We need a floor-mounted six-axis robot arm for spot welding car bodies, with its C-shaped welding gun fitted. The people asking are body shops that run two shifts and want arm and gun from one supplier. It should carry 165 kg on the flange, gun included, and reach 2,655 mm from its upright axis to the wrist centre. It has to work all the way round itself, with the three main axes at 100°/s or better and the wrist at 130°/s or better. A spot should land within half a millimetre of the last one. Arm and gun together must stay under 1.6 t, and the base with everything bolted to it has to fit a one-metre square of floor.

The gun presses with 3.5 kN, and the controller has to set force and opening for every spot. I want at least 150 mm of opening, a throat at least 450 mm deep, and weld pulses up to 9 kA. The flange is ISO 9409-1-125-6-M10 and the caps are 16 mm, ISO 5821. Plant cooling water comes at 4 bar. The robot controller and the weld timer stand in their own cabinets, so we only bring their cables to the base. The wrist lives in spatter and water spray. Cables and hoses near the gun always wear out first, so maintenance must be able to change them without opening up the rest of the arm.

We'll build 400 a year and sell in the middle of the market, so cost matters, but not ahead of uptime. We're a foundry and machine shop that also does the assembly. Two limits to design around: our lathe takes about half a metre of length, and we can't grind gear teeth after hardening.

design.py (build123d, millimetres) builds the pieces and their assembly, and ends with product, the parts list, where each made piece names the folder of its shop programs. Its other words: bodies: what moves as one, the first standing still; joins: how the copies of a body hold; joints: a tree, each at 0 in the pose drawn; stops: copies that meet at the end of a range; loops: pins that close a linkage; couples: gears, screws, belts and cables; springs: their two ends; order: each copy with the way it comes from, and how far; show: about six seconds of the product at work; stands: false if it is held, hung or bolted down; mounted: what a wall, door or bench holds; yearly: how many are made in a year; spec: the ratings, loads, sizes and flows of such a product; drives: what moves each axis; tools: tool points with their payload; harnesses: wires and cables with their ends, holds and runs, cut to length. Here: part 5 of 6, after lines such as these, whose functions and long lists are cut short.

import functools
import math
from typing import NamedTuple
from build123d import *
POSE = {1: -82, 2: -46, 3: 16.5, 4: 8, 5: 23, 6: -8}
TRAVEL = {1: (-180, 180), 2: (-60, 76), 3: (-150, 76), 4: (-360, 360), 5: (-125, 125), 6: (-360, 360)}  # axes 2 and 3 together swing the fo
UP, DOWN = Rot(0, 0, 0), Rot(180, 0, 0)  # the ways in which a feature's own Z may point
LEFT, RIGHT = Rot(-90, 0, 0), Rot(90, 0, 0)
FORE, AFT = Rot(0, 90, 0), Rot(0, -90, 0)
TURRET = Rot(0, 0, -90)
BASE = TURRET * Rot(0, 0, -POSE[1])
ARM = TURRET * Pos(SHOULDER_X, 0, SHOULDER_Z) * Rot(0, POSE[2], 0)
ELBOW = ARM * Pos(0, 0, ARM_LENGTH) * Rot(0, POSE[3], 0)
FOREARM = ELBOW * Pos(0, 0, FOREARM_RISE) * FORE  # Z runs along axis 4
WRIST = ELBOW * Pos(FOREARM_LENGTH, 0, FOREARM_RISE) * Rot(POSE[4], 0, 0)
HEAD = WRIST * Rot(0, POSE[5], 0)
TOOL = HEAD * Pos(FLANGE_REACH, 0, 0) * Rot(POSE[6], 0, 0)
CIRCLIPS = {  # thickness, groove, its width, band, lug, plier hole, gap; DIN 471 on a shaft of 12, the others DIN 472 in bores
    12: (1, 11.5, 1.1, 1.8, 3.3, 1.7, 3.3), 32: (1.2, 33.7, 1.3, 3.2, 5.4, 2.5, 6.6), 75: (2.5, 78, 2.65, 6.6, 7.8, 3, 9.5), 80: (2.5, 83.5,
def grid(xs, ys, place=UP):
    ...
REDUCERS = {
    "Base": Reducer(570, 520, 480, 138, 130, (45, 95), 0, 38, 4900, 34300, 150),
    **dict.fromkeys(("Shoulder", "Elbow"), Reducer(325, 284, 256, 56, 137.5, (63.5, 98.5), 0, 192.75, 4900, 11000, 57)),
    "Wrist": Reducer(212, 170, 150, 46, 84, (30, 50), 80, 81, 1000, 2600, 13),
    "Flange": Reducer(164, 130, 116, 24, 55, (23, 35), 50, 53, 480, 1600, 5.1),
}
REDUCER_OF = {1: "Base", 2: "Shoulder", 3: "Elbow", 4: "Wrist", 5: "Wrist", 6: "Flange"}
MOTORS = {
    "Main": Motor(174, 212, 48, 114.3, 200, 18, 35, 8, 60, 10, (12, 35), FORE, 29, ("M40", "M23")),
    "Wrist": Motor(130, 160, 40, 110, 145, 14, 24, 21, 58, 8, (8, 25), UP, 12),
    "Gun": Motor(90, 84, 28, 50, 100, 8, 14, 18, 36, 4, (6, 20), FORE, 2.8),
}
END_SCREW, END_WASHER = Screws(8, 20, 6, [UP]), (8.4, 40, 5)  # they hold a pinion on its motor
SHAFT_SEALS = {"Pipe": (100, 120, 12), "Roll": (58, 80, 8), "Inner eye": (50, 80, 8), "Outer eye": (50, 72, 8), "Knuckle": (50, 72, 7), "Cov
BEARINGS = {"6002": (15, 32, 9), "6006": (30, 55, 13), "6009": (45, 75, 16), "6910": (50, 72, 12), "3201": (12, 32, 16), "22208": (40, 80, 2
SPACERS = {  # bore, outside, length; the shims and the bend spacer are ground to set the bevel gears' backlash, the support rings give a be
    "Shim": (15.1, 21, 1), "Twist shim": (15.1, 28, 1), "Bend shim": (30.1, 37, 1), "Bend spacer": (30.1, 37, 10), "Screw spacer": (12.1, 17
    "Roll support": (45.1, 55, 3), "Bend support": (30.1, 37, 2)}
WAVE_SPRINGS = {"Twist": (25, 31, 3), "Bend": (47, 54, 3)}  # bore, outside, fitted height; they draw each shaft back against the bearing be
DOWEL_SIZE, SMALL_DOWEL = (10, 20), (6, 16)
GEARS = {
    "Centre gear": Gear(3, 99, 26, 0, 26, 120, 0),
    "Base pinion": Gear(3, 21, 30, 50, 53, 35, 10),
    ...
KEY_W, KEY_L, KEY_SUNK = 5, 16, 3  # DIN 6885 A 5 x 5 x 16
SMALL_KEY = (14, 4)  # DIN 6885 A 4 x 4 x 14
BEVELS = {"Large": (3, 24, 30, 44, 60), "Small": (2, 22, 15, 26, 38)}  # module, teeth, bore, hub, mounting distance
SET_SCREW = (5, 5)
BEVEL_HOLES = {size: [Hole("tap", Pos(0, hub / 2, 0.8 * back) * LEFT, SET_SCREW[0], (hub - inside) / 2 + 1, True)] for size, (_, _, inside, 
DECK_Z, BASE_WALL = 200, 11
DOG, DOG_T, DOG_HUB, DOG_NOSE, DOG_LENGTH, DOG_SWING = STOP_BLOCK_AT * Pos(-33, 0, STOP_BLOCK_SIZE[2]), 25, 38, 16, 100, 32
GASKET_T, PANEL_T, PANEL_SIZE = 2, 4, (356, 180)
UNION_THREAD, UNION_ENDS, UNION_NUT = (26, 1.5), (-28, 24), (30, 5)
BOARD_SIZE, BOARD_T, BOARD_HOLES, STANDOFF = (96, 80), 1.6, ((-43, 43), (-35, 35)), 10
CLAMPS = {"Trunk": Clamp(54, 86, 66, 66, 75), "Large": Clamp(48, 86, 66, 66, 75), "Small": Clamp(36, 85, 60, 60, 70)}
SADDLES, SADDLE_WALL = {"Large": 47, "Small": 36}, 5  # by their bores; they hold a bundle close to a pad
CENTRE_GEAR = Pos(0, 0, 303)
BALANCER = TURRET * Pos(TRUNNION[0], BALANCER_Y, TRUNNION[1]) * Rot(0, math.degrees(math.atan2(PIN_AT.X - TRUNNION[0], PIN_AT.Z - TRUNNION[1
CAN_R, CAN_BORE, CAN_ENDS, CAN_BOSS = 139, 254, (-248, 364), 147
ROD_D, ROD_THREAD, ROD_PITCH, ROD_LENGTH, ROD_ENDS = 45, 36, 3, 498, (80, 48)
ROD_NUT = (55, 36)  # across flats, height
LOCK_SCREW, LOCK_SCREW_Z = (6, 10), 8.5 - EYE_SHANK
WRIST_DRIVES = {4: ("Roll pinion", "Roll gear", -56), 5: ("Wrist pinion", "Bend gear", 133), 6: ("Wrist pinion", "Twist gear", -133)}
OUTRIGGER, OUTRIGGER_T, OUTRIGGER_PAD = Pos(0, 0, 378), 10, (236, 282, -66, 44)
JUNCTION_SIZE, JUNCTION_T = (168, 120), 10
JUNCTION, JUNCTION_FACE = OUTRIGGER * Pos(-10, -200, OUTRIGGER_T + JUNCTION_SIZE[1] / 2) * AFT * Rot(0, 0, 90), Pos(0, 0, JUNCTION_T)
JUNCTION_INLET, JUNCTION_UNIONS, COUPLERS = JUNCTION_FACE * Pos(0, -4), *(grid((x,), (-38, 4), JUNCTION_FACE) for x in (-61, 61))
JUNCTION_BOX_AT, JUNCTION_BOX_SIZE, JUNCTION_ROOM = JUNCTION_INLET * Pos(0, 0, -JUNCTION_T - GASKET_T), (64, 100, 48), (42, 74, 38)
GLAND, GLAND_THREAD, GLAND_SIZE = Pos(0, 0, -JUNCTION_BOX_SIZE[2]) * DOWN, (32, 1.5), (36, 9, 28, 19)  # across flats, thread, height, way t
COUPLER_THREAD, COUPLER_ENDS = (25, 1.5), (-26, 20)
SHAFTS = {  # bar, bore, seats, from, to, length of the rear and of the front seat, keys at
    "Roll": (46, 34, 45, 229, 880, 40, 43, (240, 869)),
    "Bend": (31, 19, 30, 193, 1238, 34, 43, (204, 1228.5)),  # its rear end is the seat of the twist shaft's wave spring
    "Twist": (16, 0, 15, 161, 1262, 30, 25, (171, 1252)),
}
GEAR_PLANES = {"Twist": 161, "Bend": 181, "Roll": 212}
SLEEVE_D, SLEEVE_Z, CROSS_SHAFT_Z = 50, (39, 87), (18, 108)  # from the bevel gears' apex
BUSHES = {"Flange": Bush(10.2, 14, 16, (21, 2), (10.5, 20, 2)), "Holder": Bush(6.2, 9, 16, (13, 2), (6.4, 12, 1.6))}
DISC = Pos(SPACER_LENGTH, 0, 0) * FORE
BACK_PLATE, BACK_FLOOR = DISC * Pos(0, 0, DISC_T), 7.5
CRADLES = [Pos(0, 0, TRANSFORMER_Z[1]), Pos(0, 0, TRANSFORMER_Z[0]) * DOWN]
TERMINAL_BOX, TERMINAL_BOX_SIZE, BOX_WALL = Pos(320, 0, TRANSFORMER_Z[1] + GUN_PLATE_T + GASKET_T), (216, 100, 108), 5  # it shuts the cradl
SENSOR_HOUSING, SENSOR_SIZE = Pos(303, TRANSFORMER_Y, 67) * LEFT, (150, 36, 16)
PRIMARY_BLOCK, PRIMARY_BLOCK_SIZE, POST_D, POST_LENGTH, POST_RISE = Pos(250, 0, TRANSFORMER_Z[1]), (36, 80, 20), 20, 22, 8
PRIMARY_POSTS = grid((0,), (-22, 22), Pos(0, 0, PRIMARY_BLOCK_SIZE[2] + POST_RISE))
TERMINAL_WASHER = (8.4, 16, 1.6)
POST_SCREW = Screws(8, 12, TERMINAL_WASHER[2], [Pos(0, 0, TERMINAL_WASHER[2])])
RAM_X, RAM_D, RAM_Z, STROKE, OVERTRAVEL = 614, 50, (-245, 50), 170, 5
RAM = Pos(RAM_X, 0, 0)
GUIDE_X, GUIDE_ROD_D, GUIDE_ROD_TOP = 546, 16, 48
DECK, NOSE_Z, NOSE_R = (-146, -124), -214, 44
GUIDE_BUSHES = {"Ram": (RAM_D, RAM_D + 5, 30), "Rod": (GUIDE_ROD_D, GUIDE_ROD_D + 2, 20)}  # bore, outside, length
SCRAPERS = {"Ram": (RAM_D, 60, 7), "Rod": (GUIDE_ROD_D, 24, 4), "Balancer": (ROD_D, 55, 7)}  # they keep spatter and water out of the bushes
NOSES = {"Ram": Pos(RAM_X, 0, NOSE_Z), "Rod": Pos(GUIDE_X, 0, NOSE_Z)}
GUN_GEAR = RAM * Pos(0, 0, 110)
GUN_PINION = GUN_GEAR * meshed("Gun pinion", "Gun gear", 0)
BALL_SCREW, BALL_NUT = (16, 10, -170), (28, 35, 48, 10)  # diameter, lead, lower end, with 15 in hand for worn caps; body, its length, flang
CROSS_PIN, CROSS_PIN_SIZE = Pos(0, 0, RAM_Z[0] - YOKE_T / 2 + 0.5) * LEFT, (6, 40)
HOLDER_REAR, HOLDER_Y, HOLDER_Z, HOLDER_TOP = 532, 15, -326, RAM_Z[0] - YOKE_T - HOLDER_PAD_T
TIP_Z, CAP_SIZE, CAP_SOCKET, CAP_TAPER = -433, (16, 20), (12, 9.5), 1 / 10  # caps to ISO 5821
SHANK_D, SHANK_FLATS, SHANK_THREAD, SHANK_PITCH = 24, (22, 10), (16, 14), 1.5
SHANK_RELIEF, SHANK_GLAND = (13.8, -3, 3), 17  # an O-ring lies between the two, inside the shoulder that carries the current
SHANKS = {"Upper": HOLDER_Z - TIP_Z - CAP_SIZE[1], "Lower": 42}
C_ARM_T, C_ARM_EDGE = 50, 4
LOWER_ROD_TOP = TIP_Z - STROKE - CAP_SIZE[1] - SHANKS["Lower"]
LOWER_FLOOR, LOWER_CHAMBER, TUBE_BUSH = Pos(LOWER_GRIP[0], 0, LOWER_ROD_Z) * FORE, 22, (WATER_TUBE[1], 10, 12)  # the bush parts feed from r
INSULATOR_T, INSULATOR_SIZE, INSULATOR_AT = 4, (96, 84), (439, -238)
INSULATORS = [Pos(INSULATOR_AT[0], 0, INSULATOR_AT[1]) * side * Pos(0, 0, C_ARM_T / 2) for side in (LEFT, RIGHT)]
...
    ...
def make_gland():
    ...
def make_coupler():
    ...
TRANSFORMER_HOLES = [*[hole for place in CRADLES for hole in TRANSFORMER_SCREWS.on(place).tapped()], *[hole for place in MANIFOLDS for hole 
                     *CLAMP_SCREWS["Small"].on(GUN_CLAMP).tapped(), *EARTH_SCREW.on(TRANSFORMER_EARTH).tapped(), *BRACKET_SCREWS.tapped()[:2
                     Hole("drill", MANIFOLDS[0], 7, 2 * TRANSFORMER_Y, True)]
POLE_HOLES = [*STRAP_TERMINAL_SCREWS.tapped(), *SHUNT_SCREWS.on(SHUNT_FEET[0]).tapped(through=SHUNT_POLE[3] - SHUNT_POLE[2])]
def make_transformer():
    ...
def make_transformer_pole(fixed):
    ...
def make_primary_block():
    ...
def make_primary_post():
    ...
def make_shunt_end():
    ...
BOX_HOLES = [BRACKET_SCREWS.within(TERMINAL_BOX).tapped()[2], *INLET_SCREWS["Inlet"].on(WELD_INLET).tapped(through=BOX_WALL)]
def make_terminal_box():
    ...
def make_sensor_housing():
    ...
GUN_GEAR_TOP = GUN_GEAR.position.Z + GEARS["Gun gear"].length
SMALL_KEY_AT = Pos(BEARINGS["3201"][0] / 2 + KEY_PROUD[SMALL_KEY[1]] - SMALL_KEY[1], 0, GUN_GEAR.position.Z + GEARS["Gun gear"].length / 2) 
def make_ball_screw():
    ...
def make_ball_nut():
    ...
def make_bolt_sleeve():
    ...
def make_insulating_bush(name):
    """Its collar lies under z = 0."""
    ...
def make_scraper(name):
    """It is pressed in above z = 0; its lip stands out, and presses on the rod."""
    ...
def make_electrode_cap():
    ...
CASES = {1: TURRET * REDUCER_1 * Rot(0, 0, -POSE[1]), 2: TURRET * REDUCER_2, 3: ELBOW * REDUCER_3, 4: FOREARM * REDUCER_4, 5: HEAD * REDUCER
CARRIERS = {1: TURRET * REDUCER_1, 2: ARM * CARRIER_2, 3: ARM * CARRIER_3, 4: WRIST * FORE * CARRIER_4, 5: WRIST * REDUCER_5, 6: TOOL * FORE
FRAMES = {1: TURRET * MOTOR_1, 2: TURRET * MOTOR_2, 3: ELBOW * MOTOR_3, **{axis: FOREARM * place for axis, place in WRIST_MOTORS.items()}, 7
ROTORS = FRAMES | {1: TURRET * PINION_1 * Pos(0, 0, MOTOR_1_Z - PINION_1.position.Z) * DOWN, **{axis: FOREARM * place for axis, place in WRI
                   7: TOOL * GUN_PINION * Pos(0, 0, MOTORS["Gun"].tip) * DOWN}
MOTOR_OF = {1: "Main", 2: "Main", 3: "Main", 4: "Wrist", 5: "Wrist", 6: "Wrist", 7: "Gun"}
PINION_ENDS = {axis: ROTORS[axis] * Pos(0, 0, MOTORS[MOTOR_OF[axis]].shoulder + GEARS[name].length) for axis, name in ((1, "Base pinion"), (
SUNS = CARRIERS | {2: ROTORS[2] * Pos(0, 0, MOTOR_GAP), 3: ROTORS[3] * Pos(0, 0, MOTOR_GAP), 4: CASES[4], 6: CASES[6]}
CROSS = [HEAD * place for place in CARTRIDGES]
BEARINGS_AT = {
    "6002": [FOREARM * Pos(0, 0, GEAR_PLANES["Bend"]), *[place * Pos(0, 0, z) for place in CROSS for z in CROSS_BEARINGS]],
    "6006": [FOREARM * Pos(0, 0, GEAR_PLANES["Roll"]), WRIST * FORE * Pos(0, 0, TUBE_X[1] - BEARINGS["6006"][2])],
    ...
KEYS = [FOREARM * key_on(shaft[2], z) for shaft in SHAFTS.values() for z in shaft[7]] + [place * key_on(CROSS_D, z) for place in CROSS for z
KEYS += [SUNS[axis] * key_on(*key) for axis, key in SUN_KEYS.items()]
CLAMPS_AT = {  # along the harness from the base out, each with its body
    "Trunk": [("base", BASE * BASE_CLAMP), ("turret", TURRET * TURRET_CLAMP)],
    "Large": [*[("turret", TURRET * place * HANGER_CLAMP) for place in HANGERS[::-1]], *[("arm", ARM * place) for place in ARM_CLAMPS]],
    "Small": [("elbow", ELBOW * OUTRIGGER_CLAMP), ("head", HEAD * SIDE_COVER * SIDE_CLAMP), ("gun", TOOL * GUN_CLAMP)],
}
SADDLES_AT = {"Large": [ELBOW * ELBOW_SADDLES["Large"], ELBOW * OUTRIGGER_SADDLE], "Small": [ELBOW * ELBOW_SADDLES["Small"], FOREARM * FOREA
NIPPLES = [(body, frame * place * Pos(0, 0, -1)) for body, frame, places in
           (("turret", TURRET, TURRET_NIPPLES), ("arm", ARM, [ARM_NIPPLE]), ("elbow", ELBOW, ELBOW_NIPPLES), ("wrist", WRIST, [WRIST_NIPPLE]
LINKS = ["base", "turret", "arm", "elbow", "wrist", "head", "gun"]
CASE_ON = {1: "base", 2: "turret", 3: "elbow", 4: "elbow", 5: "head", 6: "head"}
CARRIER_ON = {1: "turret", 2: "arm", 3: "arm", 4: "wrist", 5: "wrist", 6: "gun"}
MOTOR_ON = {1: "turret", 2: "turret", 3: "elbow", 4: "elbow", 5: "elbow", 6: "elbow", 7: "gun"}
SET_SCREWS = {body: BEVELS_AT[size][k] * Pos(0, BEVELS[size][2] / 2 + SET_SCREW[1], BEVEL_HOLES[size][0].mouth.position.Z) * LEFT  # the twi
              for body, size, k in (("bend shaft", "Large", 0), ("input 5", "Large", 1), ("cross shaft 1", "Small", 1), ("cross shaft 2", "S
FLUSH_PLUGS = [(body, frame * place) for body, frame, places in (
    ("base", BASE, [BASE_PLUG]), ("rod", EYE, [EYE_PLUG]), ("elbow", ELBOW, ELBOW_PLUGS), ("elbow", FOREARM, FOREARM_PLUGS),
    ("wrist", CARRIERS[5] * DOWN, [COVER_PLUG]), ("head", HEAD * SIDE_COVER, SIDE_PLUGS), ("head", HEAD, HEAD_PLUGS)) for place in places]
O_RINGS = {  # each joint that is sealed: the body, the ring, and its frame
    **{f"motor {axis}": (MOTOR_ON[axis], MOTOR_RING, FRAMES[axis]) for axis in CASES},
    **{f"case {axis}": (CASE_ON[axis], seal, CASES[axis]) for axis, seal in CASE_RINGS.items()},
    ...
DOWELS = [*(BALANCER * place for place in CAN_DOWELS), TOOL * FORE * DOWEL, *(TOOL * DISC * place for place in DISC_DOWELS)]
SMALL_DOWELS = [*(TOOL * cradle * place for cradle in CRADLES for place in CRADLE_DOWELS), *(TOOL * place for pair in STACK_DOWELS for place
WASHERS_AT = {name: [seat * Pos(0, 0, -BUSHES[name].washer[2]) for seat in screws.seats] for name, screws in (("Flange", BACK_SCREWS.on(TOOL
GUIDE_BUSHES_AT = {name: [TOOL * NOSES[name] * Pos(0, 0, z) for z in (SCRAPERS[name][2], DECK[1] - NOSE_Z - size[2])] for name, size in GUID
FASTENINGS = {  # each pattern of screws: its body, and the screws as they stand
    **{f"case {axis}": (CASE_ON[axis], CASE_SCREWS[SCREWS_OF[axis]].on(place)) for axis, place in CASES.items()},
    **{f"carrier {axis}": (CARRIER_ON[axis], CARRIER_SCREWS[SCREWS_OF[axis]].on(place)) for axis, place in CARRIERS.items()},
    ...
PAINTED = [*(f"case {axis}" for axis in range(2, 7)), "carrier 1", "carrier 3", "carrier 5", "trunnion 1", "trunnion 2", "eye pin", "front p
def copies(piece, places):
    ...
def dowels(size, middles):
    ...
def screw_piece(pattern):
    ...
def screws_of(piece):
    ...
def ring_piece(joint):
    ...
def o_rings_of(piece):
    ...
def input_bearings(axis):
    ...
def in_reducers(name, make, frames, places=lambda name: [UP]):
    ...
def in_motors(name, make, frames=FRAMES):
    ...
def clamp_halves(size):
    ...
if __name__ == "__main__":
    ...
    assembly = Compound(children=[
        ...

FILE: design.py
        *copies(make_cross_sleeve(), CROSS),  # Cross sleeve
        *copies(make_cross_shaft(), CROSS),  # Cross shaft
        *copies(make_cross_gear(), [place * Pos(0, 0, CROSS_SHAFT_Z[1]) * DOWN for place in CROSS]),  # Cross gear
        TOOL * FORE * make_tool_flange(),  # Tool flange-1
        TOOL * FORE * make_gun_adapter(),  # Gun adapter-1
        TOOL * BACK_PLATE * make_back_plate(),  # Back plate-1
        TOOL * DISC * make_insulating_disc(),  # Insulating disc-1
        *copies(make_insulating_bush("Flange"), WASHERS_AT["Flange"]),  # Flange bush
        *copies(plain_ring(*BUSHES["Flange"].washer, 0), WASHERS_AT["Flange"]),  # Flange washer
        *copies(make_cradle_plate(), [TOOL * place for place in CRADLES]),  # Cradle plate
        TOOL * make_transformer(),  # Transformer-1
        TOOL * make_transformer_pole(fixed=True),  # Fixed pole-1
        TOOL * make_transformer_pole(fixed=False),  # Shunt pole-1
        TOOL * PRIMARY_BLOCK * make_primary_block(),  # Primary block-1
        *copies(make_primary_post(), [TOOL * PRIMARY_BLOCK * place for place in PRIMARY_POSTS]),  # Primary post
        *copies(plain_ring(*TERMINAL_WASHER, 0), [TOOL * PRIMARY_BLOCK * place for place in PRIMARY_POSTS]),  # Terminal washer
        TOOL * TERMINAL_BOX * make_terminal_box(),  # Terminal box-1
        TOOL * TERMINAL_BOX * make_box_gasket(),  # Box gasket-1
        TOOL * SENSOR_HOUSING * make_sensor_housing(),  # Sensor housing-1
        TOOL * RIGHT * make_lifting_bracket(),  # Lifting bracket-1
        TOOL * make_gun_body(),  # Gun body-1
        *copies(plain_ring(*GUIDE_BUSHES["Ram"]), GUIDE_BUSHES_AT["Ram"]),  # Ram bush
        *copies(plain_ring(*GUIDE_BUSHES["Rod"]), GUIDE_BUSHES_AT["Rod"]),  # Rod bush
        TOOL * NOSES["Ram"] * make_scraper("Ram"),  # Ram scraper-1
        TOOL * NOSES["Rod"] * make_scraper("Rod"),  # Rod scraper-1
        TOOL * make_screw_housing(),  # Screw housing-1
        TOOL * make_gear_case(),  # Gear case-1
        TOOL * make_motor_plate(),  # Motor plate-1
        TOOL * GUN_GEAR * make_gun_gear(),  # Gun gear-1
        TOOL * GUN_PINION * make_gun_pinion(),  # Gun pinion-1
        TOOL * RAM * make_ball_screw(),  # Ball screw-1
        TOOL * RAM * make_ball_nut(),  # Ball nut-1
        TOOL * GUN_GEAR * DOWN * plain_ring(*SPACERS["Screw spacer"]),  # Screw spacer-1
        TOOL * RAM * Pos(0, 0, GUN_GEAR_TOP) * make_shaft_circlip(12),  # Circlip 12-1
        TOOL * RAM * make_ram(),  # Ram-1
        TOOL * Pos(GUIDE_X, 0, 0) * make_guide_rod(),  # Guide rod-1
        TOOL * RIGHT * make_electrode_holder(),  # Electrode holder-1
        TOOL * make_yoke(),  # Yoke-1
        TOOL * RAM * CROSS_PIN * make_cross_pin(),  # Cross pin-1
        TOOL * make_holder_insulator(),  # Holder insulator-1
        *copies(make_insulating_bush("Holder"), WASHERS_AT["Holder"]),  # Holder bush
        *copies(plain_ring(*BUSHES["Holder"].washer, 0), WASHERS_AT["Holder"]),  # Holder washer
        *copies(make_shunt_end(), [TOOL * place for place in SHUNT_ENDS]),  # Shunt end
        TOOL * RAM * Pos(0, 0, HOLDER_Z) * DOWN * make_upper_shank(),  # Upper shank-1
        TOOL * RAM * Pos(0, 0, LOWER_ROD_TOP) * make_lower_shank(),  # Lower shank-1
        *copies(make_electrode_cap(), [TOOL * RAM * Pos(0, 0, TIP_Z) * DOWN, TOOL * RAM * Pos(0, 0, TIP_Z - STROKE)]),  # Electrode cap
        TOOL * RIGHT * make_c_arm(),  # C arm-1
        TOOL * make_lower_holder(),  # Lower holder-1
        TOOL * make_lower_water_tube(),  # Lower water tube-1
        *copies(make_tube_bush(), [TOOL * place * DOWN for place in (LOWER_FLOOR * Pos(0, 0, -LOWER_CHAMBER), RAM * Pos(0, 0, FEED_Z - 5))]),  # Tube bush
        TOOL * RAM * Pos(0, 0, TIP_Z + TUBE_TO_TIP) * make_upper_water_tube(),  # Upper water tube-1
        *copies(make_hose_elbow(), [TOOL * place for place in HOSE_ELBOWS]),  # Hose elbow
        TOOL * SIGHT_PORTS[1] * make_hose_elbow(),  # Brass elbow-1
        *copies(make_angled_fitting(), [TOOL * place for place in HOLDER_PORTS[:2]]),  # Angled fitting
        *copies(make_hose_clip(), [TOOL * place for place in HOSE_CLIPS]),  # Hose clip
        TOOL * make_copper_strap(),  # Copper strap-1
        *copies(make_insulator(), [TOOL * place for place in INSULATORS]),  # Insulator
        *copies(make_bolt_sleeve(), grid(*C_ARM_HOLES_AT, TOOL * INSULATORS[0] * Pos(0, 0, -C_ARM_T - INSULATOR_T - SLEEVE_SUNK))),  # Bolt sleeve
        TOOL * INSULATORS[0] * Pos(0, 0, INSULATOR_T) * make_clamp_plate(),  # Clamp plate-1
        TOOL * HOSE_BLOCK_AT * make_hose_block(),  # Hose block-1
        TOOL * CORNER_BLOCK_AT * make_corner_block(),  # Corner block-1
        TOOL * RIGHT * make_sight_block(),  # Sight block-1
        TOOL * SIGHT_GLASS * make_sight_glass(),  # Sight glass-1
        *copies(make_manifold(), [TOOL * place for place in MANIFOLDS]),  # Manifold
        *copies(make_main_fitting(), [TOOL * place for place in MAIN_PORTS]),  # Main fitting
        *copies(make_hose_fitting(), [TOOL * place for place in WATER_PORTS]),  # Hose fitting
        *copies(make_screw_plug(), [TOOL * place for place in PLUGGED_PORTS]),  # Screw plug
        *in_reducers("Base", make_reducer_case, CASES),  # Base reducer case
        *in_reducers("Base", make_reducer_bearing, CASES, bearing_places),  # Base reducer bearing
        *in_reducers("Base", make_reducer_seal, CASES),  # Base reducer seal
        *in_reducers("Base", make_reducer_carrier, CARRIERS),  # Base reducer carrier
        *in_reducers("Base", make_reducer_disc, CARRIERS, disc_places),  # Base reducer disc
        *in_reducers("Base", make_reducer_crank, CARRIERS, crank_places),  # Base reducer crank
        *in_reducers("Shoulder", make_reducer_case, CASES),  # Shoulder reducer case
        *in_reducers("Shoulder", make_reducer_bearing, CASES, bearing_places),  # Shoulder reducer bearing
        *in_reducers("Shoulder", make_reducer_seal, CASES),  # Shoulder reducer seal
        *in_reducers("Shoulder", make_reducer_carrier, CARRIERS),  # Shoulder reducer carrier
        *in_reducers("Shoulder", make_reducer_disc, CARRIERS, disc_places),  # Shoulder reducer disc
        *in_reducers("Shoulder", make_reducer_crank, CARRIERS, crank_places),  # Shoulder reducer crank
        *in_reducers("Elbow", make_reducer_case, CASES),  # Elbow reducer case
        *in_reducers("Elbow", make_reducer_bearing, CASES, bearing_places),  # Elbow reducer bearing
        *in_reducers("Elbow", make_reducer_seal, CASES),  # Elbow reducer seal
        *in_reducers("Elbow", make_reducer_carrier, CARRIERS),  # Elbow reducer carrier
        *in_reducers("Elbow", make_reducer_disc, CARRIERS, disc_places),  # Elbow reducer disc
        *in_reducers("Elbow", make_reducer_crank, CARRIERS, crank_places),  # Elbow reducer crank
        *in_reducers("Wrist", make_reducer_case, CASES),  # Wrist reducer case
        *in_reducers("Wrist", make_reducer_bearing, CASES, bearing_places),  # Wrist reducer bearing
        *in_reducers("Wrist", make_reducer_seal, CASES),  # Wrist reducer seal
        *in_reducers("Wrist", make_reducer_carrier, CARRIERS),  # Wrist reducer carrier
        *in_reducers("Wrist", make_reducer_disc, CARRIERS, disc_places),  # Wrist reducer disc
        *in_reducers("Wrist", make_reducer_crank, CARRIERS, crank_places),  # Wrist reducer crank
        *in_reducers("Flange", make_reducer_case, CASES),  # Flange reducer case
        *in_reducers("Flange", make_reducer_bearing, CASES, bearing_places),  # Flange reducer bearing
        *in_reducers("Flange", make_reducer_seal, CASES),  # Flange reducer seal
        *in_reducers("Flange", make_reducer_carrier, CARRIERS),  # Flange reducer carrier
        *in_reducers("Flange", make_reducer_disc, CARRIERS, disc_places),  # Flange reducer disc
        *in_reducers("Flange", make_reducer_crank, CARRIERS, crank_places),  # Flange reducer crank
        SUNS[1] * make_input_gear(1),  # Input gear 1-1
        SUNS[2] * make_input_gear(2),  # Input gear 2-1
        SUNS[3] * make_input_gear(3),  # Input gear 3-1
        SUNS[4] * make_input_gear(4),  # Input gear 4-1
        SUNS[5] * make_input_gear(5),  # Input gear 5-1
        SUNS[6] * make_input_gear(6),  # Input gear 6-1
        *input_bearings(1),  # Input bearing 1
        *input_bearings(5),  # Input bearing 5
        *input_bearings(6),  # Input bearing 6
        *in_motors("Main", make_motor_frame),  # Main motor frame
        *in_motors("Main", make_motor_stator),  # Main motor stator
        *in_motors("Main", make_motor_rotor, ROTORS),  # Main motor rotor
        *in_motors("Main", make_motor_brake),  # Main motor brake
        *in_motors("Main", make_motor_encoder),  # Main motor encoder
        *in_motors("Wrist", make_motor_frame),  # Wrist motor frame
        *in_motors("Wrist", make_motor_stator),  # Wrist motor stator
        *in_motors("Wrist", make_motor_rotor, ROTORS),  # Wrist motor rotor
        *in_motors("Wrist", make_motor_brake),  # Wrist motor brake
        *in_motors("Wrist", make_motor_encoder),  # Wrist motor encoder
        *in_motors("Gun", make_motor_frame),  # Gun motor frame
        *in_motors("Gun", make_motor_stator),  # Gun motor stator
        *in_motors("Gun", make_motor_rotor, ROTORS),  # Gun motor rotor
        *in_motors("Gun", make_motor_brake),  # Gun motor brake
        *in_motors("Gun", make_motor_encoder),  # Gun motor encoder
        *copies(make_bearing_inner("6002"), BEARINGS_AT["6002"]),  # Bearing 6002 inner ring
        *copies(make_bearing_outer("6002"), BEARINGS_AT["6002"]),  # Bearing 6002 outer ring
        *copies(make_bearing_inner("6006"), BEARINGS_AT["6006"]),  # Bearing 6006 inner ring
        *copies(make_bearing_outer("6006"), BEARINGS_AT["6006"]),  # Bearing 6006 outer ring
        *copies(make_bearing_inner("6009"), BEARINGS_AT["6009"]),  # Bearing 6009 inner ring
        *copies(make_bearing_outer("6009"), BEARINGS_AT["6009"]),  # Bearing 6009 outer ring
        *copies(make_bearing_inner("6910"), BEARINGS_AT["6910"]),  # Bearing 6910 inner ring
        *copies(make_bearing_outer("6910"), BEARINGS_AT["6910"]),  # Bearing 6910 outer ring
        *copies(make_bearing_inner("3201"), BEARINGS_AT["3201"]),  # Bearing 3201 inner ring
        *copies(make_bearing_outer("3201"), BEARINGS_AT["3201"]),  # Bearing 3201 outer ring
        *copies(make_bearing_inner("22208"), BEARINGS_AT["22208"]),  # Bearing 22208 inner ring
        *copies(make_bearing_outer("22208"), BEARINGS_AT["22208"]),  # Bearing 22208 outer ring
        *o_rings_of("O ring 12x2"),  # O ring 12x2
        *o_rings_of("O ring 13.5x2"),  # O ring 13.5x2
        *o_rings_of("O ring 20x2.5"),  # O ring 20x2.5
        *o_rings_of("O ring 66x2"),  # O ring 66x2
        *o_rings_of("O ring 86x2"),  # O ring 86x2
        *o_rings_of("O ring 118x3"),  # O ring 118x3
        *o_rings_of("O ring 125.5x2.5"),  # O ring 125.5x2.5
        *o_rings_of("O ring 136x2"),  # O ring 136x2
        *o_rings_of("O ring 165.5x2.5"),  # O ring 165.5x2.5
        *o_rings_of("O ring 176x3"),  # O ring 176x3
        *o_rings_of("O ring 236x3"),  # O ring 236x3
        *o_rings_of("O ring 279.5x2.5"),  # O ring 279.5x2.5
        *o_rings_of("O ring 394x3"),  # O ring 394x3
        *o_rings_of("O ring 515.5x2.5"),  # O ring 515.5x2.5
        *clamp_halves("Trunk"),  # Trunk clamp half
        *clamp_halves("Large"),  # Large clamp half
        *clamp_halves("Small"),  # Small clamp half
        *copies(make_saddle("Large"), SADDLES_AT["Large"]),  # Large saddle
        *copies(make_saddle("Small"), SADDLES_AT["Small"]),  # Small saddle
        ELBOW * OUTRIGGER * make_outrigger(),  # Outrigger-1
        ELBOW * JUNCTION * make_junction_plate(),  # Junction plate-1
        ELBOW * JUNCTION * JUNCTION_BOX_AT * make_junction_gasket(),  # Junction gasket-1
        ELBOW * JUNCTION * JUNCTION_BOX_AT * make_junction_box(),  # Junction box-1
        ELBOW * JUNCTION * JUNCTION_BOX_AT * GLAND * make_gland(),  # Gland-1
        *copies(make_coupler(), [ELBOW * JUNCTION * place for place in COUPLERS]),  # Coupler
        *copies(make_grease_nipple(), [place for _, place in NIPPLES]),  # Grease nipple
        *copies(make_flush_plug(), [place for _, place in FLUSH_PLUGS]),  # Flush plug
        *copies(make_key(KEY_L, KEY_W), KEYS),  # Key
        TOOL * RAM * SMALL_KEY_AT * make_key(*SMALL_KEY),  # Small key-1
        *copies(plain_ring(*END_WASHER, 0), PINION_ENDS.values()),  # End washer
        *dowels(DOWEL_SIZE, DOWELS),  # Dowel
        *dowels(SMALL_DOWEL, SMALL_DOWELS),  # Small dowel
        *screws_of("Screw M3x6"),  # Screw M3x6
        *screws_of("Screw M4x8"),  # Screw M4x8
        *screws_of("Screw M4x10"),  # Screw M4x10
        *screws_of("Screw M4x20"),  # Screw M4x20
        *screws_of("Screw M5x16"),  # Screw M5x16
        *screws_of("Screw M6x16"),  # Screw M6x16
        *screws_of("Screw M6x20"),  # Screw M6x20
        *screws_of("Screw M6x30"),  # Screw M6x30
        *screws_of("Screw M6x35"),  # Screw M6x35
        *screws_of("Screw M6x40"),  # Screw M6x40
        *screws_of("Screw M6x70"),  # Screw M6x70
        *screws_of("Screw M6x75"),  # Screw M6x75
        *screws_of("Screw M8x12"),  # Screw M8x12
        *screws_of("Screw M8x20"),  # Screw M8x20
        *screws_of("Screw M8x25"),  # Screw M8x25
        *screws_of("Screw M8x30"),  # Screw M8x30
        *screws_of("Screw M8x35"),  # Screw M8x35
        *screws_of("Screw M8x40"),  # Screw M8x40
        *screws_of("Screw M8x50"),  # Screw M8x50
        *screws_of("Screw M8x110"),  # Screw M8x110
        *screws_of("Screw M10x50"),  # Screw M10x50
        *screws_of("Screw M10x70"),  # Screw M10x70
        *screws_of("Screw M12x35"),  # Screw M12x35
        *screws_of("Screw M12x70"),  # Screw M12x70
        *screws_of("Screw M12x100"),  # Screw M12x100
        *screws_of("Screw M16x60"),  # Screw M16x60
        *screws_of("Screw M16x150"),  # Screw M16x150
        *screws_of("Painted screw M5x16"),  # Painted screw M5x16
        *screws_of("Painted screw M5x20"),  # Painted screw M5x20
        *screws_of("Painted screw M6x12"),  # Painted screw M6x12
        *screws_of("Painted screw M6x16"),  # Painted screw M6x16
        *screws_of("Painted screw M6x20"),  # Painted screw M6x20
        *screws_of("Painted screw M6x25"),  # Painted screw M6x25
        *screws_of("Painted screw M8x35"),  # Painted screw M8x35
        *screws_of("Painted screw M10x40"),  # Painted screw M10x40
        *screws_of("Painted screw M10x100"),  # Painted screw M10x100
        *screws_of("Painted screw M12x35"),  # Painted screw M12x35
        *screws_of("Painted screw M12x45"),  # Painted screw M12x45
        *screws_of("Painted screw M12x55"),  # Painted screw M12x55
        *screws_of("Painted screw M12x100"),  # Painted screw M12x100
        *screws_of("Painted screw M16x60"),  # Painted screw M16x60
    ])


# ================================================================ the product
def at(place, *offset):
    return [round(v, 3) for v in (place * Pos(*offset or (0, 0, 0))).position]


def out(place):
    """The way in which a place's Z points."""
    return [round(v, 7) for v in Plane(place).z_dir]


def named(piece, *numbers):
    return [f"{piece}-{n}" for n in numbers]


def screw_names(pattern):
    piece, before = screw_piece(pattern), 0
    for name, (_, s) in FASTENINGS.items():
        if name == pattern:
            return named(piece, *range(before + 1, before + len(s.seats) + 1))
        before += len(s.seats) * (screw_piece(name) == piece)


def o_ring(joint):
    same = [other for other in O_RINGS if ring_piece(other) == ring_piece(joint)]
    return f"{ring_piece(joint)}-{same.index(joint) + 1}"


def reducer_copies(axis, *parts):
    k = int(axis == 5)
    return [copy for part, count in parts for copy in named(f"{REDUCER_OF[axis]} reducer {part}", *range(k * count + 1, (k + 1) * count + 1))]


def case_side(axis):
    return reducer_copies(axis, ("case", 1), ("bearing", 2), ("seal", 1))


def carrier_side(axis):
    return reducer_copies(axis, ("carrier", 1), ("disc", 2), ("crank", 3)) + named(f"Input bearing {axis}", 1, 2) * (axis in INPUT_BEARINGS)


def motor_part(axis, part):
    return f"{MOTOR_OF[axis]} motor {part}-{(axis - 1) % 3 + 1}"


def stator_side(axis):
    return [motor_part(axis, part) for part in ("frame", "stator", "brake", "encoder")]


def inner(name, k=1):
    return f"Bearing {name} inner ring-{k}"


def outer(name, k=1):
    return f"Bearing {name} outer ring-{k}"


# ---------------------------------------------------------------- pieces
YELLOW, BLACK, GUN_GREY = "#e6bd1c paint", "#141414 paint", "#9a9784 paint"
IRON, CAST_ALLOY, ALLOY, HARD_ALLOY = "ductile iron", "aluminium A356", "aluminium 6061-T6", "aluminium 7075-T6"
STEEL, SHAFT_STEEL, TOUGH_STEEL, GEAR_STEEL = "mild steel S235", "steel C45", "alloy steel 42CrMo4", "case-hardening steel 16MnCr5"


def female(holes):
    return [{"male": False, "d": h.d, "pitch": h.pitch, "from": at(h.mouth), "to": at(h.mouth, 0, 0, -h.depth)} for h in holes if h.kind == "tap"]


def thread(d, pitch, start, end, male=True):
    return [{"male": male, "d": d, "pitch": pitch, "from": [0, 0, start], "to": [0, 0, end]}]


MADE = {  # material, finish, threads
    "Base": (IRON, BLACK, female(BASE_HOLES)),
    "Cable pipe": (SHAFT_STEEL, "blackened steel", []),
    "Panel gasket": ("rubber NBR", "black rubber", []),
    "Connector panel": (STEEL, BLACK, female(CONNECTOR_PANEL.holes)),
    "Battery board": ("FR4", "green", []),
    "Turret": (IRON, YELLOW, female(TURRET_HOLES)),
    "Clamp hanger": (STEEL, BLACK, female(CLAMP_HANGER.holes)),
    "Trunnion pin": (TOUGH_STEEL, YELLOW, []),

    "Balancer can": (IRON, YELLOW, female(CAN_HOLES)),
    "Front plate": (STEEL, YELLOW, []),
    "Can lid": (STEEL, YELLOW, []),
    "Guide bush": (SHAFT_STEEL, YELLOW, []),
    "Balancer rod": (TOUGH_STEEL, "chrome", [t for ends in ROD_THREADS for t in thread(ROD_THREAD, ROD_PITCH, *ends)]),
    "Spring cup": (IRON, "dark grey paint", []),
    "Outer spring": ("spring steel", "blackened steel", []),
    "Inner spring": ("spring steel", "blackened steel", []),
    "Rod eye": (IRON, YELLOW, female(ROD_EYE.holes)),
    "Lower arm": (IRON, YELLOW, female(ARM_HOLES)),
    "Eye pin": (TOUGH_STEEL, YELLOW, []),
    "Elbow housing": (CAST_ALLOY, YELLOW, female(ELBOW_HOLES)),
    "Outrigger": ("structural steel S355", BLACK, female(OUTRIGGER_PLATE.holes)),
    "Lifting bracket": ("structural steel S355", "zinc steel", []),
    "Forearm": (CAST_ALLOY, YELLOW, female(FOREARM_HOLES)),
    **{name: (GEAR_STEEL, "steel", []) for name in GEARS},
    **{f"{name} shaft": ("hardened shaft steel" if name == "Twist" else TOUGH_STEEL, "bright steel", []) for name in (*SHAFTS, "Cross")},
    "Wrist adapter": (HARD_ALLOY, YELLOW, female(WRIST_ADAPTER_HOLES)),
    "Bearing tube": (SHAFT_STEEL, "steel", []),
    "Wrist body": (IRON, YELLOW, female(WRIST_HOLES)),
    "Wrist cover": (SHAFT_STEEL, YELLOW, []),
    "Wrist head": (IRON, YELLOW, female(HEAD_HOLES)),
    "Side cover": (ALLOY, YELLOW, []),
    "Cross sleeve": (SHAFT_STEEL, "steel", []),
    "Tool flange": (SHAFT_STEEL, "blackened steel", female(TOOL_FLANGE_HOLES)),
    "Gun adapter": (ALLOY, BLACK, female(GUN_ADAPTER_HOLES)),
    "Back plate": (HARD_ALLOY, BLACK, []),
    "Cradle plate": (HARD_ALLOY, "anodised aluminium", female(CRADLE_PLATE.holes)),
    "Gun body": (CAST_ALLOY, GUN_GREY, female(GUN_BODY_HOLES)),
    "Screw housing": (CAST_ALLOY, GUN_GREY, female(BARREL_HOLES)),
    "Gear case": (ALLOY, GUN_GREY, female(GEAR_CASE.holes)),
    "Motor plate": (ALLOY, GUN_GREY, female(MOTOR_PLATE.holes)),
    "Ram": (SHAFT_STEEL, "chrome", female(RAM_HOLES)),
    "Guide rod": (SHAFT_STEEL, "chrome", []),
    "Electrode holder": ("copper", "nickel", female(ELECTRODE_HOLDER.holes)),  # both holders and both shanks are CuCr1Zr, aged
    **{f"{name} shank": ("copper", "nickel", thread(SHANK_THREAD[0], SHANK_PITCH, -SHANK_THREAD[1], SHANK_RELIEF[1])) for name in SHANKS},
    "C arm": (HARD_ALLOY, "satin nickel", female(C_ARM_PLATE.holes)),
    "Lower holder": ("copper", "nickel", female(LOWER_HOLDER_HOLES)),  # bent solution-annealed, then aged to 300 MPa yield; the weld force gives it 115
    "Copper strap": ("copper", "copper", []),
    "Insulator": ("phenolic laminate", "#38342c plastic", []),
    "Hose block": ("brass C360", "brass", female(HOSE_BLOCK.holes)),
    "Steady bush": ("phosphor bronze", "bronze", []),
    "Stop block": ("structural steel S355", BLACK, []),
    "Stop dog": ("structural steel S355", "blackened steel", []),
    "Stop pin": (TOUGH_STEEL, "blackened steel", []),
    "Index plate": (STEEL, BLACK, []),
    "Junction plate": (STEEL, BLACK, female(JUNCTION_PLATE.holes)),
    "Junction box": (ALLOY, BLACK, female(JUNCTION_BOX.holes)),
    "Junction gasket": ("rubber NBR", "black rubber", []),
    "Sight block": (ALLOY, "black anodised aluminium", female(SIGHT_BLOCK.holes)),
    "Insulating disc": ("phenolic laminate", "#38342c plastic", []),
    "Box gasket": ("rubber NBR", "black rubber", []),
    "Yoke": (SHAFT_STEEL, "blackened steel", []),
    "Holder insulator": ("phenolic laminate", "#38342c plastic", []),
    "Clamp plate": ("structural steel S355", "blackened steel", []),
    "Manifold": (ALLOY, "anodised aluminium", female(MANIFOLD.holes)),
    "Base pan": ("aluminium 5052-H32", "aluminium", []),
    "Corner block": (ALLOY, "anodised aluminium", female(CORNER_BLOCK.holes)),
}


def bought(name, material, finish, grams, threads=()):
    return {"bought": name, "material": material, "finish": finish, "grams": round(grams, 1), **({"threads": threads} if threads else {})}


SUN_GRAMS = {1: 6900, 2: 760, 3: 760, 4: 340, 5: 920, 6: 140}


def reducer_pieces(name):
    r, axes = REDUCERS[name], [axis for axis, size in REDUCER_OF.items() if size == name]
    sold = f"cycloidal reducer with main bearings, {r.flange_d} across, {r.ratio} to 1, {r.rated} N m, tilt {r.tilt} N m"
    parts = {"case": (0.29, BLACK if name == "Base" else YELLOW, REDUCER_CASE_HOLES[name]), "carrier": (0.47, "blackened steel", REDUCER_CARRIER_HOLES[name]),
             "disc": (0.06, "ground steel", []), "crank": (0.022, "bright steel", []), "bearing": (0.012, "ground steel", [])}
    return {**{f"{name} reducer {part}": bought(sold, "steel", finish, 1000 * r.kg * share, female(holes)) for part, (share, finish, holes) in parts.items()},
            f"{name} reducer seal": bought(sold, "rubber", "black rubber", r.carrier_d / 30),
            **{f"Input gear {axis}": bought(sold, "steel", "bright steel", SUN_GRAMS[axis], female(INPUT_1_HOLES * (axis == 1))) for axis in axes},
            **{f"Input bearing {axis}": bought(sold, "bearing steel", "ground steel", (r.bore_d**2 - d**2) * width / 230) for axis, (d, width, _) in INPUT_BEARINGS.items() if axis in axes}}


# All are wound for 1.5 N m/A, or 91 V at 1000 rpm, and so reach 4000 rpm on 400 V; axes 2 and 3 ask 3530. The kW hold without end, and a move may draw twice as much.
MOTOR_RATINGS = {"Main": (5.5, 30, 90, 20), "Wrist": (2.5, 12, 35, 8), "Gun": (0.75, 3, 9, 2)}  # kW, N m without end and at the peak, amps


def motor_pieces(name):
    kw, torque, _, _ = MOTOR_RATINGS[name]
    sold = f"AC servo motor 400 V {kw} kW {torque} N m, up to 4000 rpm, {MOTORS[name].square} flange, with brake and {'safety-rated ' * (name == 'Main')}absolute encoder"
    parts = {"frame": (0.24, "aluminium", "#1c1e1e paint"), "stator": (0.38, "steel", "copper"), "rotor": (0.24, "steel", "bright steel"), "brake": (0.12, "steel", "zinc steel"), "encoder": (0.02, "plastic", "black plastic")}
    return {f"{name} motor {part}": bought(sold, material, finish, 1000 * MOTORS[name].kg * share, female(ROTOR_HOLES[name] * (part == "rotor"))) for part, (share, material, finish) in parts.items()}


def bearing_pieces(name):
    d, outside, width = BEARINGS[name]
    kind = {"22208": "spherical roller bearing", "3201": "double-row angular contact ball bearing"}.get(name, "sealed ball bearing")
    return {f"Bearing {name} {part} ring": bought(f"{kind} {name}, {d} x {outside} x {width}", "bearing steel", "ground steel", share * (outside**2 - d**2) * width / 230) for part, share in (("inner", 0.35), ("outer", 0.65))}


TRANSFORMER_SOLD = "medium-frequency welding transformer 500 V 75 kVA with rectifier and thermostat, water-cooled"
BOX_SOLD, BATTERY_SOLD, SCREW_SOLD = "primary terminal box with weld inlet and thermostat socket", "battery box 6 V with four D cells", "ball screw and nut 16 x 10, thread 235 long, 10.8 kN"
PIECES = {
    **{name: {"folder": name.lower().replace(" ", "_"), "material": material, "finish": finish, **({"threads": threads} if threads else {})} for name, (material, finish, threads) in MADE.items()},
    **{piece: entry for name in REDUCERS for piece, entry in reducer_pieces(name).items()},
    **{piece: entry for name in MOTORS for piece, entry in motor_pieces(name).items()},
    **{piece: entry for name in BEARINGS for piece, entry in bearing_pieces(name).items()},
    **{screw_piece(name): {"bought": "ISO4762 M{}x{}".format(*s[:2]), "finish": YELLOW if name in PAINTED else "blackened steel"} for name, (_, s) in FASTENINGS.items()},
    # the bevel gears are sold as loose, matched pairs, and the wrist is their gearbox
    **{f"{size} bevel gear": bought(f"bevel gearbox set 1 to 1, module {b[0]}, {b[1]} straight teeth, hardened and lapped", "steel", "bright steel", grams, female(BEVEL_HOLES[size]))
       for (size, b), grams in zip(BEVELS.items(), (400, 100))},
    **{f"{size} clamp half": bought(f"block clamp DIN 3015, bore {c.bore}", "PP", "black plastic", c.width / 2) for size, c in CLAMPS.items()},
    **{f"{size} saddle": bought(f"two-hole cable saddle, bore {d}", "PA6-GF30", "black plastic", 0.7 * d) for size, d in SADDLES.items()},
    "Pipe bush": bought("flared push-in cable bush for an 86 bore", "PA6", "black plastic", 55),
    "Inlet": bought("heavy-duty connector, bulkhead housing 10B with three modules", "aluminium", "grey paint", 190),
    "Power inlet": bought("heavy-duty connector, bulkhead housing 24B with six modules", "aluminium", "grey paint", 330),
    "Coupler": bought("screened M23 bulkhead feed-through, 7 poles, thread M25x1.5", "brass", "nickel", 90, thread(*COUPLER_THREAD, 0, -JUNCTION_T)),
    "Gland": bought("cable gland M32x1.5 with a five-hole sealing insert, IP68", "brass", "nickel", 85, thread(*GLAND_THREAD, 0, -GLAND_SIZE[1])),
    "Bulkhead union": bought("push-in bulkhead union M26x1.5, 16 mm tube", "brass", "nickel", 130, thread(*UNION_THREAD, 0, UNION_ENDS[0])),
    "Union nut": bought("hex lock nut M26x1.5, 30 across flats, 5 high", "brass", "nickel", 11, thread(*UNION_THREAD, 0, UNION_NUT[1], False)),
    "Battery box": bought(BATTERY_SOLD, "ABS", "black plastic", 220),
    "Battery lid": bought(BATTERY_SOLD, "ABS", "black plastic", 40),
    "Cell": bought(BATTERY_SOLD, "steel", "nickel", 140),
    "Standoff": bought("hexagon standoff M3 x 10, male-female", "brass", "brass", 2, thread(3, 0.5, 0, -PANEL_T) + thread(3, 0.5, STANDOFF, 3, False)),
    **{f"{name} seal": bought("rotary shaft seal {} x {} x {}, type A, nbr".format(*size), "rubber", "black rubber", size[1] * size[2] / 21) for name, size in SHAFT_SEALS.items()},
    **{f"Circlip {d}": bought(f"{'bore circlip DIN 472' if groove > d else 'shaft circlip DIN 471'} {d} x {thick}, groove {groove} x {width}", "spring steel", "blackened steel", d * thick * band / 54)
       | {"flexible": True} for d, (thick, groove, width, band, *_) in CIRCLIPS.items()},
    **{name: bought(f"ground spacer ring {d:.0f} x {outside} x {length}", "steel", "ground steel", (outside**2 - d**2) * length / 162) for name, (d, outside, length) in SPACERS.items()},
    **{f"{name} water tube": bought("PTFE tube 6 x 4, cut to length", "HDPE", "white plastic", 5) | {"flexible": True} for name in SHANKS},
    "Tube bush": bought("EPDM sealing sleeve 6 x 10 x 12", "rubber", "black rubber", 0.9),
    "Set screw": {"bought": "ISO4026 M{}x{}".format(*SET_SCREW)},
    "Lock screw": {"bought": "ISO4026 M{}x{}".format(*LOCK_SCREW)},
    "Flush plug": bought("taper plug DIN 906 M10x1", "steel", "blackened steel", 4, thread(10, 1, 0, -8)),
    "Hose elbow": bought("push-in swivel elbow M10x1, 10 mm tube, 10 bar", "brass", "nickel", 34, thread(10, 1, 0, -7)),
    "Brass elbow": bought("push-in swivel elbow M10x1, 10 mm tube, 10 bar, unplated", "brass", "bronze", 34, thread(10, 1, 0, -7)),
    "Angled fitting": bought("push-in swivel fitting M10x1, 10 mm tube, 45 degrees, 10 bar", "brass", "nickel", 32, thread(10, 1, 0, -7)),
    "Sight glass": bought("screw-in sight glass M20x1.5 with fused lens and bonded seal, 16 bar", "brass", "nickel", 38, thread(*SIGHT_THREAD, 0, -7)),
    "Cross pin": bought("slotted spring pin {} x {}, heavy duty".format(*CROSS_PIN_SIZE), "spring steel", "blackened steel", 5.3),
    "Hose clip": bought("hinged twin hose clip, bores 10", "PP", "black plastic", 11),
    "Earth washer": bought("serrated lock washer DIN 6798 A 8.4", "zinc steel", "zinc steel", 0.7),
    "Earth nut": {"bought": "ISO4032 M8"},
    "Terminal washer": {"bought": "ISO7089 M8"},
    "Breather": bought("gearcase breather M10x1", "PA6", "black plastic", 12, thread(10, 1, 0, -7)),
    "Drain plug": bought("magnetic drain plug M16x1.5 with collar and bonded seal", "steel", "blackened steel", 90, thread(16, 1.5, 0, -12)),
    "Thrust bearing": bought("needle thrust bearing AXK 1528 with washer AS 1528", "bearing steel", "ground steel", 7),
    **{f"{name} wave spring": bought(f"bearing preload wave spring {d} x {outside}, 100 N at {high} high", "spring steel", "blackened steel", d / 8) for name, (d, outside, high) in WAVE_SPRINGS.items()},
    **{f"{name} scraper": bought("metal-cased rod scraper {} x {} x {}, fkm".format(*size), "rubber", "black rubber", size[1] * size[2] / 25) for name, size in SCRAPERS.items()},
    **{f"{name} bush": bought(f"collared insulating bush {b.bore} x {b.d} x {b.length}, glass epoxy", "phenolic laminate", "#38342c plastic", b.d / 5) for name, b in BUSHES.items()},
    **{f"{name} washer": {"bought": f"ISO7089 M{b.bore:.0f}"} for name, b in BUSHES.items()},
    "Shunt end": bought("laminated copper shunt 20 x 40 with two plated end blocks", "copper", "nickel", 690),
    "Buffer": bought("polyurethane stop buffer 30 x 20 with M8 stud", "rubber", "#e0b820 rubber", 32, thread(8, 1.25, 0, -23)),
    "Trunnion bush": bought("wrapped composite bush 40 x 44 x 20", "bronze", "bronze", 40),
    "Ram bush": bought("wrapped composite bush 50 x 55 x 30", "bronze", "bronze", 95),
    "Guide liner": bought("self-lubricating wrapped composite bush 45 x 50 x 30", "bronze", "bronze", 85),
    "Rod bush": bought("wrapped composite bush 16 x 18 x 20", "bronze", "bronze", 8),
    "Needle cage": bought("needle roller bearing cage K 16 x 20 x 17, 9.8 kN", "bearing steel", "ground steel", 10),
    "Cage spacer": bought("spacer sleeve 17 x 19.9 x 42", "steel", "ground steel", 28),
    "Rod nut": bought("all-metal lock nut ISO 10513 M36x3", "steel", "blackened steel", 440, thread(ROD_THREAD, ROD_PITCH, 0, ROD_NUT[1], False)),
    "Transformer": bought(TRANSFORMER_SOLD, "steel", "#a3c7a6 paint", 30000, female(TRANSFORMER_HOLES)),
    "Fixed pole": bought(TRANSFORMER_SOLD, "copper", "copper", 700, female(POLE_HOLES[:2])),
    "Shunt pole": bought(TRANSFORMER_SOLD, "copper", "copper", 220, female(POLE_HOLES[2:])),
    "Primary block": bought(TRANSFORMER_SOLD, "phenolic laminate", "#38342c plastic", 90),
    "Primary post": bought(TRANSFORMER_SOLD, "brass", "brass", 50, female(POST_SCREW.tapped())),
    "Sensor housing": bought(TRANSFORMER_SOLD, "PA6", "black plastic", 90),
    "Terminal box": bought(BOX_SOLD, "aluminium", "#2a2826 paint", 1700, female(BOX_HOLES)),
    "Ball screw": bought(SCREW_SOLD, "bearing steel", "bright steel", 440),
    "Ball nut": bought(SCREW_SOLD, "bearing steel", "grey steel", 220),
    "Electrode cap": bought("electrode cap ISO 5821 F 16 x 20, CuCrZr", "copper", "copper", 25),
    "Bolt sleeve": bought("insulating bolt sleeve 12.5 x 20 x 62.8, glass epoxy", "phenolic laminate", "#38342c plastic", 21),
    "Main fitting": bought("push-in fitting M16x1.5, 16 mm tube, straight, 10 bar", "brass", "nickel", 60, thread(*MAIN_THREAD, 0, -10)),
    "Hose fitting": bought("push-in fitting M10x1, 10 mm tube, straight, 10 bar", "brass", "nickel", 24, thread(10, 1, 0, -7)),
    "Screw plug": bought("sealing plug M10x1 with collar", "steel", "blackened steel", 7, thread(10, 1, 0, -7)),
    "Grease nipple": bought("cone-head lubricator M10x1", "zinc steel", "zinc steel", 6.1, thread(10, 1, -5.5, 0)),
    **{ring_piece(joint): {"bought": "ORING {:g}x{:g}".format(*seal[:2])} for joint, (_, seal, _) in O_RINGS.items()},
    "Key": bought("parallel key DIN6885 A 5 x 5 x 16, steel C45", "steel C45", "bright steel", 2.9),
    "Small key": bought("parallel key DIN6885 A 4 x 4 x 14, steel C45", "steel C45", "bright steel", 1.6),
    "End washer": bought("shaft end washer 8.4 x 40 x 5", "zinc steel", "zinc steel", 47),
    **{name: {"bought": "ISO2338 {}x{}".format(*size)} for name, size in (("Dowel", DOWEL_SIZE), ("Small dowel", SMALL_DOWEL))},
}

# ---------------------------------------------------------------- bodies and joins
BODIES = {
    "base": [],
    "turret": ["Turret-1", "Pipe seal-1", "Breather-1", "Drain plug-1", *named("Buffer", 1, 2), *named("Clamp hanger", 1, 2), *named("Trunnion pin", 1, 2)],
    "arm": ["Lower arm-1", "Eye pin-1", "Eye spacer-1", inner("22208")],
    "elbow": ["Elbow housing-1", "Outrigger-1", "Forearm-1", "Roll seal-1", "Circlip 75-1", outer("6009"), outer("6009", 2), "Index plate-1",
              "Junction plate-1", "Junction gasket-1", "Junction box-1", "Gland-1", "Inlet-3", *(copy for name in ("Coupler", "Large saddle", "Small saddle") for copy in named(name, 1, 2)),
              *(copy for name in ("Buffer", "Bulkhead union", "Union nut") for copy in named(name, 3, 4))],
    "stop dog": ["Stop dog-1"],
    "wrist": ["Wrist adapter-1", "Bearing tube-1", "Wrist body-1", "Wrist cover-1", "Cover seal-1", "Knuckle seal-1", outer("6006", 2), outer("6910")],
    "head": ["Wrist head-1", "Side cover-1", *named("Cross sleeve", 1, 2), inner("6910"), *[outer("6002", k) for k in range(2, 6)]],
    "gun": [*(f"{name}-1" for name in ("Tool flange", "Gun adapter", "Back plate", "Transformer", "Fixed pole", "Shunt pole", "Terminal box", "Gun body", "Screw housing", "Gear case",
                                       "Motor plate", "Lower shank", "C arm", "Lower holder", "Lower water tube", "Tube bush", "Copper strap", "Circlip 32", "Insulating disc", "Box gasket",
                                       "Ram scraper", "Rod scraper", "Clamp plate", "Shunt end", "Hose block", "Corner block", "Sight block", "Sight glass", "Brass elbow", "Lifting bracket")),
            *named("Hose elbow", *range(1, 7)), *named("Screw plug", 4, 5), *named("Hose clip", 1, 2, 3), *named("Bolt sleeve", 1, 2, 3, 4), "Inlet-4",
            *(copy for name in ("Cradle plate", "Ram bush", "Rod bush", "Insulator", "Manifold", "Main fitting", "Screw plug") for copy in named(name, 1, 2)),
            *named("Flange bush", *range(1, 7)), *named("Flange washer", *range(1, 7)), *named("Hose fitting", *range(1, 8)), "Electrode cap-2",
            *named("Dowel", *range(3, 8)), *named("Small dowel", *range(1, 11)), outer("3201"),
            "Sensor housing-1", "Primary block-1", *named("Primary post", 1, 2), *named("Terminal washer", 1, 2), "Earth washer-5"],
    "ram": ["Ram-1", "Ball nut-1", "Guide rod-1", "Yoke-1", "Cross pin-1", "Holder insulator-1", *named("Holder bush", 1, 2), *named("Holder washer", 1, 2), "Electrode holder-1", "Shunt end-2",
            "Upper shank-1", "Upper water tube-1", "Tube bush-2", "Electrode cap-1", *named("Angled fitting", 1, 2), "Screw plug-3"],
    "can": ["Balancer can-1", "Front plate-1", "Can lid-1", "Guide bush-1", *named("Guide liner", 1, 2), "Balancer scraper-1", *named("Trunnion bush", 1, 2),
            *named("Dowel", 1, 2), "Outer spring-1", "Inner spring-1"],
    "rod": ["Balancer rod-1", "Spring cup-1", "Rod nut-1", "Rod eye-1", *named("Lock screw", 1, 2), "Circlip 80-1", "Inner eye seal-1", "Outer eye seal-1", outer("22208")],
    "centre gear": ["Centre gear-1", "Input gear 1-1"],
    "roll shaft": ["Roll shaft-1", "Roll gear-1", "Input gear 4-1", *named("Key", 1, 2), *named("Roll support", 1, 2), inner("6009"), inner("6009", 2), outer("6006"), "Bend wave spring-1"],
    "bend shaft": ["Bend shaft-1", "Bend gear-1", "Large bevel gear-1", "Bend spacer-1", *named("Bend support", 1, 2), "Twist wave spring-1", *named("Needle cage", 1, 2), "Cage spacer-1",
                   *named("Key", 3, 4), inner("6006"), inner("6006", 2), outer("6002")],
    "twist shaft": ["Twist shaft-1", "Twist gear-1", "Small bevel gear-1", "Steady bush-1", *named("Shim", 6, 7), "Twist shim-1", "Thrust bearing-1", *named("Key", 5, 6), inner("6002")],
    "input 5": ["Input gear 5-1", "Large bevel gear-2", "Bend shim-1", "Key-11"],
    "input 6": ["Input gear 6-1", "Small bevel gear-4", "Shim-5", "Key-12"],
    **{f"cross shaft {k}": [f"Cross shaft-{k}", f"Cross gear-{k}", f"Small bevel gear-{k + 1}", *named("Key", 5 + 2 * k, 6 + 2 * k), *named("Shim", 2 * k - 1, 2 * k),
                            inner("6002", 2 * k), inner("6002", 2 * k + 1)] for k in (1, 2)},
    "ball screw": ["Ball screw-1", "Small key-1", "Gun gear-1", "Screw spacer-1", "Circlip 12-1", inner("3201")],
}
PINIONS = {1: "Base pinion-1", 2: "Input gear 2-1", 3: "Input gear 3-1", 4: "Roll pinion-1", 5: "Wrist pinion-1", 6: "Wrist pinion-2", 7: "Gun pinion-1"}
END_WASHERS = {axis: f"End washer-{k}" for k, axis in enumerate(PINION_ENDS, 1)}
for axis in FRAMES:
    BODIES[MOTOR_ON[axis]] += stator_side(axis)
    BODIES[f"rotor {axis}"] = [motor_part(axis, "rotor"), PINIONS[axis]] + [END_WASHERS.get(axis)] * (axis in END_WASHERS)
for axis in CASES:
    BODIES[CASE_ON[axis]] += case_side(axis)
    BODIES[CARRIER_ON[axis]] += carrier_side(axis)
for pattern, (link, _) in FASTENINGS.items():
    BODIES[link] += screw_names(pattern)
for clamp_size, clamps in CLAMPS_AT.items():
    for number, (link, _) in enumerate(clamps, 1):
        BODIES[link] += named(f"{clamp_size} clamp half", 2 * number - 1, 2 * number)
for number, (link, _) in enumerate(NIPPLES, 1):
    BODIES[link].append(f"Grease nipple-{number}")
for number, (link, _) in enumerate(FLUSH_PLUGS, 1):
    BODIES[link].append(f"Flush plug-{number}")
for number, link in enumerate(SET_SCREWS, 1):
    BODIES[link].append(f"Set screw-{number}")
for sealed, (link, _, _) in O_RINGS.items():
    BODIES[link].append(o_ring(sealed))

DOWELLED = ("Cradle plate-1", "Cradle plate-2", "Gun body-1", "Screw housing-1", "Gear case-1")

PRESSED = [
    ("Roll seal-1", "Forearm-1"), ("Inner eye seal-1", "Rod eye-1"), ("Outer eye seal-1", "Rod eye-1"), ("Upper water tube-1", "Tube bush-2"), ("Tube bush-2", "Electrode holder-1"),
    ("Lower water tube-1", "Tube bush-1"), ("Tube bush-1", "C arm-1"), ("Cover seal-1", "Wrist cover-1"), ("Knuckle seal-1", "Wrist body-1"),
    *[(copy, "Guide bush-1") for copy in (*named("Guide liner", 1, 2), "Balancer scraper-1")],
    *[(copy, "Stop block-1") for copy in named("Stop pin", 1, 2, 3)], *[(copy, "Insulating disc-1") for copy in named("Dowel", 4, 5, 6, 7)],
    *[(copy, part) for k, part in enumerate(DOWELLED, 1) for copy in named("Small dowel", 2 * k - 1, 2 * k)],
    ("Cable pipe-1", "Base-1"), ("Pipe seal-1", "Turret-1"), (outer("22208"), "Rod eye-1"), (inner("22208"), "Eye pin-1"),
    *[(copy, "Balancer can-1") for copy in named("Trunnion bush", 1, 2) + named("Dowel", 1, 2)], ("Dowel-3", "Tool flange-1"), *[(copy, "Cable pipe-1") for copy in named("Pipe bush", 1, 2)],
    (outer("6009"), "Forearm-1"), *[(copy, "Roll shaft-1") for copy in (inner("6009"), inner("6009", 2), "Roll gear-1", "Input gear 4-1")],
    *[(copy, "Bend shaft-1") for copy in (inner("6006"), inner("6006", 2), "Bend gear-1")],
    *[(copy, "Twist shaft-1") for copy in (inner("6002"), "Twist gear-1", "Small bevel gear-1")],
    ("Bearing tube-1", "Wrist adapter-1"), (outer("6006", 2), "Bearing tube-1"), (outer("6910"), "Wrist body-1"),
    *[(f"Cross gear-{k}", f"Cross shaft-{k}") for k in (1, 2)], *[(f"{name} scraper-1", "Gun body-1") for name in NOSES],
    *[pair for k in range(2, 6) for pair in ((outer("6002", k), f"Cross sleeve-{k // 2}"), (inner("6002", k), f"Cross shaft-{k // 2}"))],
    *[(copy, "Gun body-1") for copy in named("Ram bush", 1, 2) + named("Rod bush", 1, 2)], (outer("3201"), "Gear case-1"), (inner("3201"), "Ball screw-1"),
    ("Gun gear-1", "Ball screw-1"), ("Gun pinion-1", motor_part(7, "rotor")), *[(f"{name}-1", "Yoke-1") for name in ("Guide rod", "Ram", "Cross pin")],
    ("Electrode cap-1", "Upper shank-1"), ("Electrode cap-2", "Lower shank-1"),
]

# ---------------------------------------------------------------- joints, gearing and drives
AXES = {1: TURRET * Pos(0, 0, DECK_Z), 2: ARM * LEFT, 3: ELBOW * LEFT, 4: WRIST * FORE, 5: HEAD * LEFT, 6: TOOL * FORE}


def hinge(name, on, place, moves=None):
    return {"name": name, "type": "hinge", "on": on, "moves": moves or name, "at": at(place), "axis": out(place)}


JOINTS = [
    *[hinge(f"axis {k}", LINKS[k - 1], place, LINKS[k]) | {"range": [end - POSE[k] for end in TRAVEL[k]]} for k, place in AXES.items()],
    {"name": "electrode", "type": "slide", "on": "gun", "moves": "ram", "at": at(TOOL * RAM, 0, 0, NOSE_Z), "axis": out(TOOL * DOWN), "range": [-OVERTRAVEL, STROKE]},
    hinge("can", "turret", BALANCER * LEFT),
    {"name": "rod", "type": "slide", "on": "can", "moves": "rod", "at": at(BALANCER, 0, 0, CAN_ENDS[1]), "axis": out(BALANCER)},
    hinge("centre gear", "turret", TURRET * CENTRE_GEAR),
    hinge("stop dog", "base", BASE * DOG) | {"range": [-DOG_SWING, DOG_SWING]},
    *[hinge(f"{name.lower()} shaft", "elbow", FOREARM * Pos(0, 0, GEAR_PLANES[name])) for name in SHAFTS],
    hinge("input 5", "head", SUNS[5]), hinge("input 6", "head", SUNS[6]),
    *[hinge(f"cross shaft {k}", "head", place) for k, place in enumerate(CROSS, 1)],
    hinge("ball screw", "gun", TOOL * GUN_GEAR),
    *[hinge(f"rotor {k}", MOTOR_ON[k], place * DOWN if k in (1, 7) else place) for k, place in ROTORS.items()],
]


def step_down(pinion, wheel):
    return GEARS[wheel].teeth / GEARS[pinion].teeth


def spur(follows, drive, pinion, wheel):
    return {"follows": follows, "drive": drive, "ratio": -step_down(pinion[:-2], wheel[:-2]), "between": [pinion, wheel]}


def unit(follows, drive, ratio, *between):
    return {"follows": follows, "drive": drive, "ratio": ratio, "between": list(between), "unit": True}


COUPLES = [  # each wrist axis also turns the shafts of those beyond it, which the controller makes up for
    *[unit(follows, f"axis {k}", way * REDUCERS[REDUCER_OF[k]].ratio, f"Input gear {k}-1", carrier_side(k)[0])
      for k, follows, way in ((1, "centre gear", 1), (2, "rotor 2", 1), (3, "rotor 3", -1), (4, "roll shaft", 1), (5, "input 5", 1), (6, "input 6", 1))],
    spur("rotor 1", "centre gear", PINIONS[1], "Centre gear-1"),
    spur("rotor 4", "roll shaft", PINIONS[4], "Roll gear-1"),
    unit("bend shaft", "input 5", 1 / REDUCERS["Wrist"].ratio - 1, *named("Large bevel gear", 1, 2)),  # input 5 counts from the head, the shaft from the forearm
    spur("rotor 5", "bend shaft", PINIONS[5], "Bend gear-1"),
    unit("cross shaft 2", "input 6", -1, *named("Small bevel gear", 3, 4)),
    spur("cross shaft 1", "cross shaft 2", *named("Cross gear", 1, 2)),
    unit("twist shaft", "cross shaft 1", 1, *named("Small bevel gear", 1, 2)),
    spur("rotor 6", "twist shaft", PINIONS[6], "Twist gear-1"),
    unit("ball screw", "electrode", 360 / BALL_SCREW[1], "Ball screw-1", "Ball nut-1"),
    spur("rotor 7", "ball screw", PINIONS[7], "Gun gear-1"),
]
FIRST_STAGES = {1: step_down("Base pinion", "Centre gear"), 2: 1, 3: 1, **{k: step_down(*drive[:2]) for k, drive in WRIST_DRIVES.items()}}
SPEEDS, EFFICIENCY = {1: 100, 2: 110, 3: 110, 4: 150, 5: 150, 6: 220}, 0.85  # axis 1 is held to what its stop dog can take
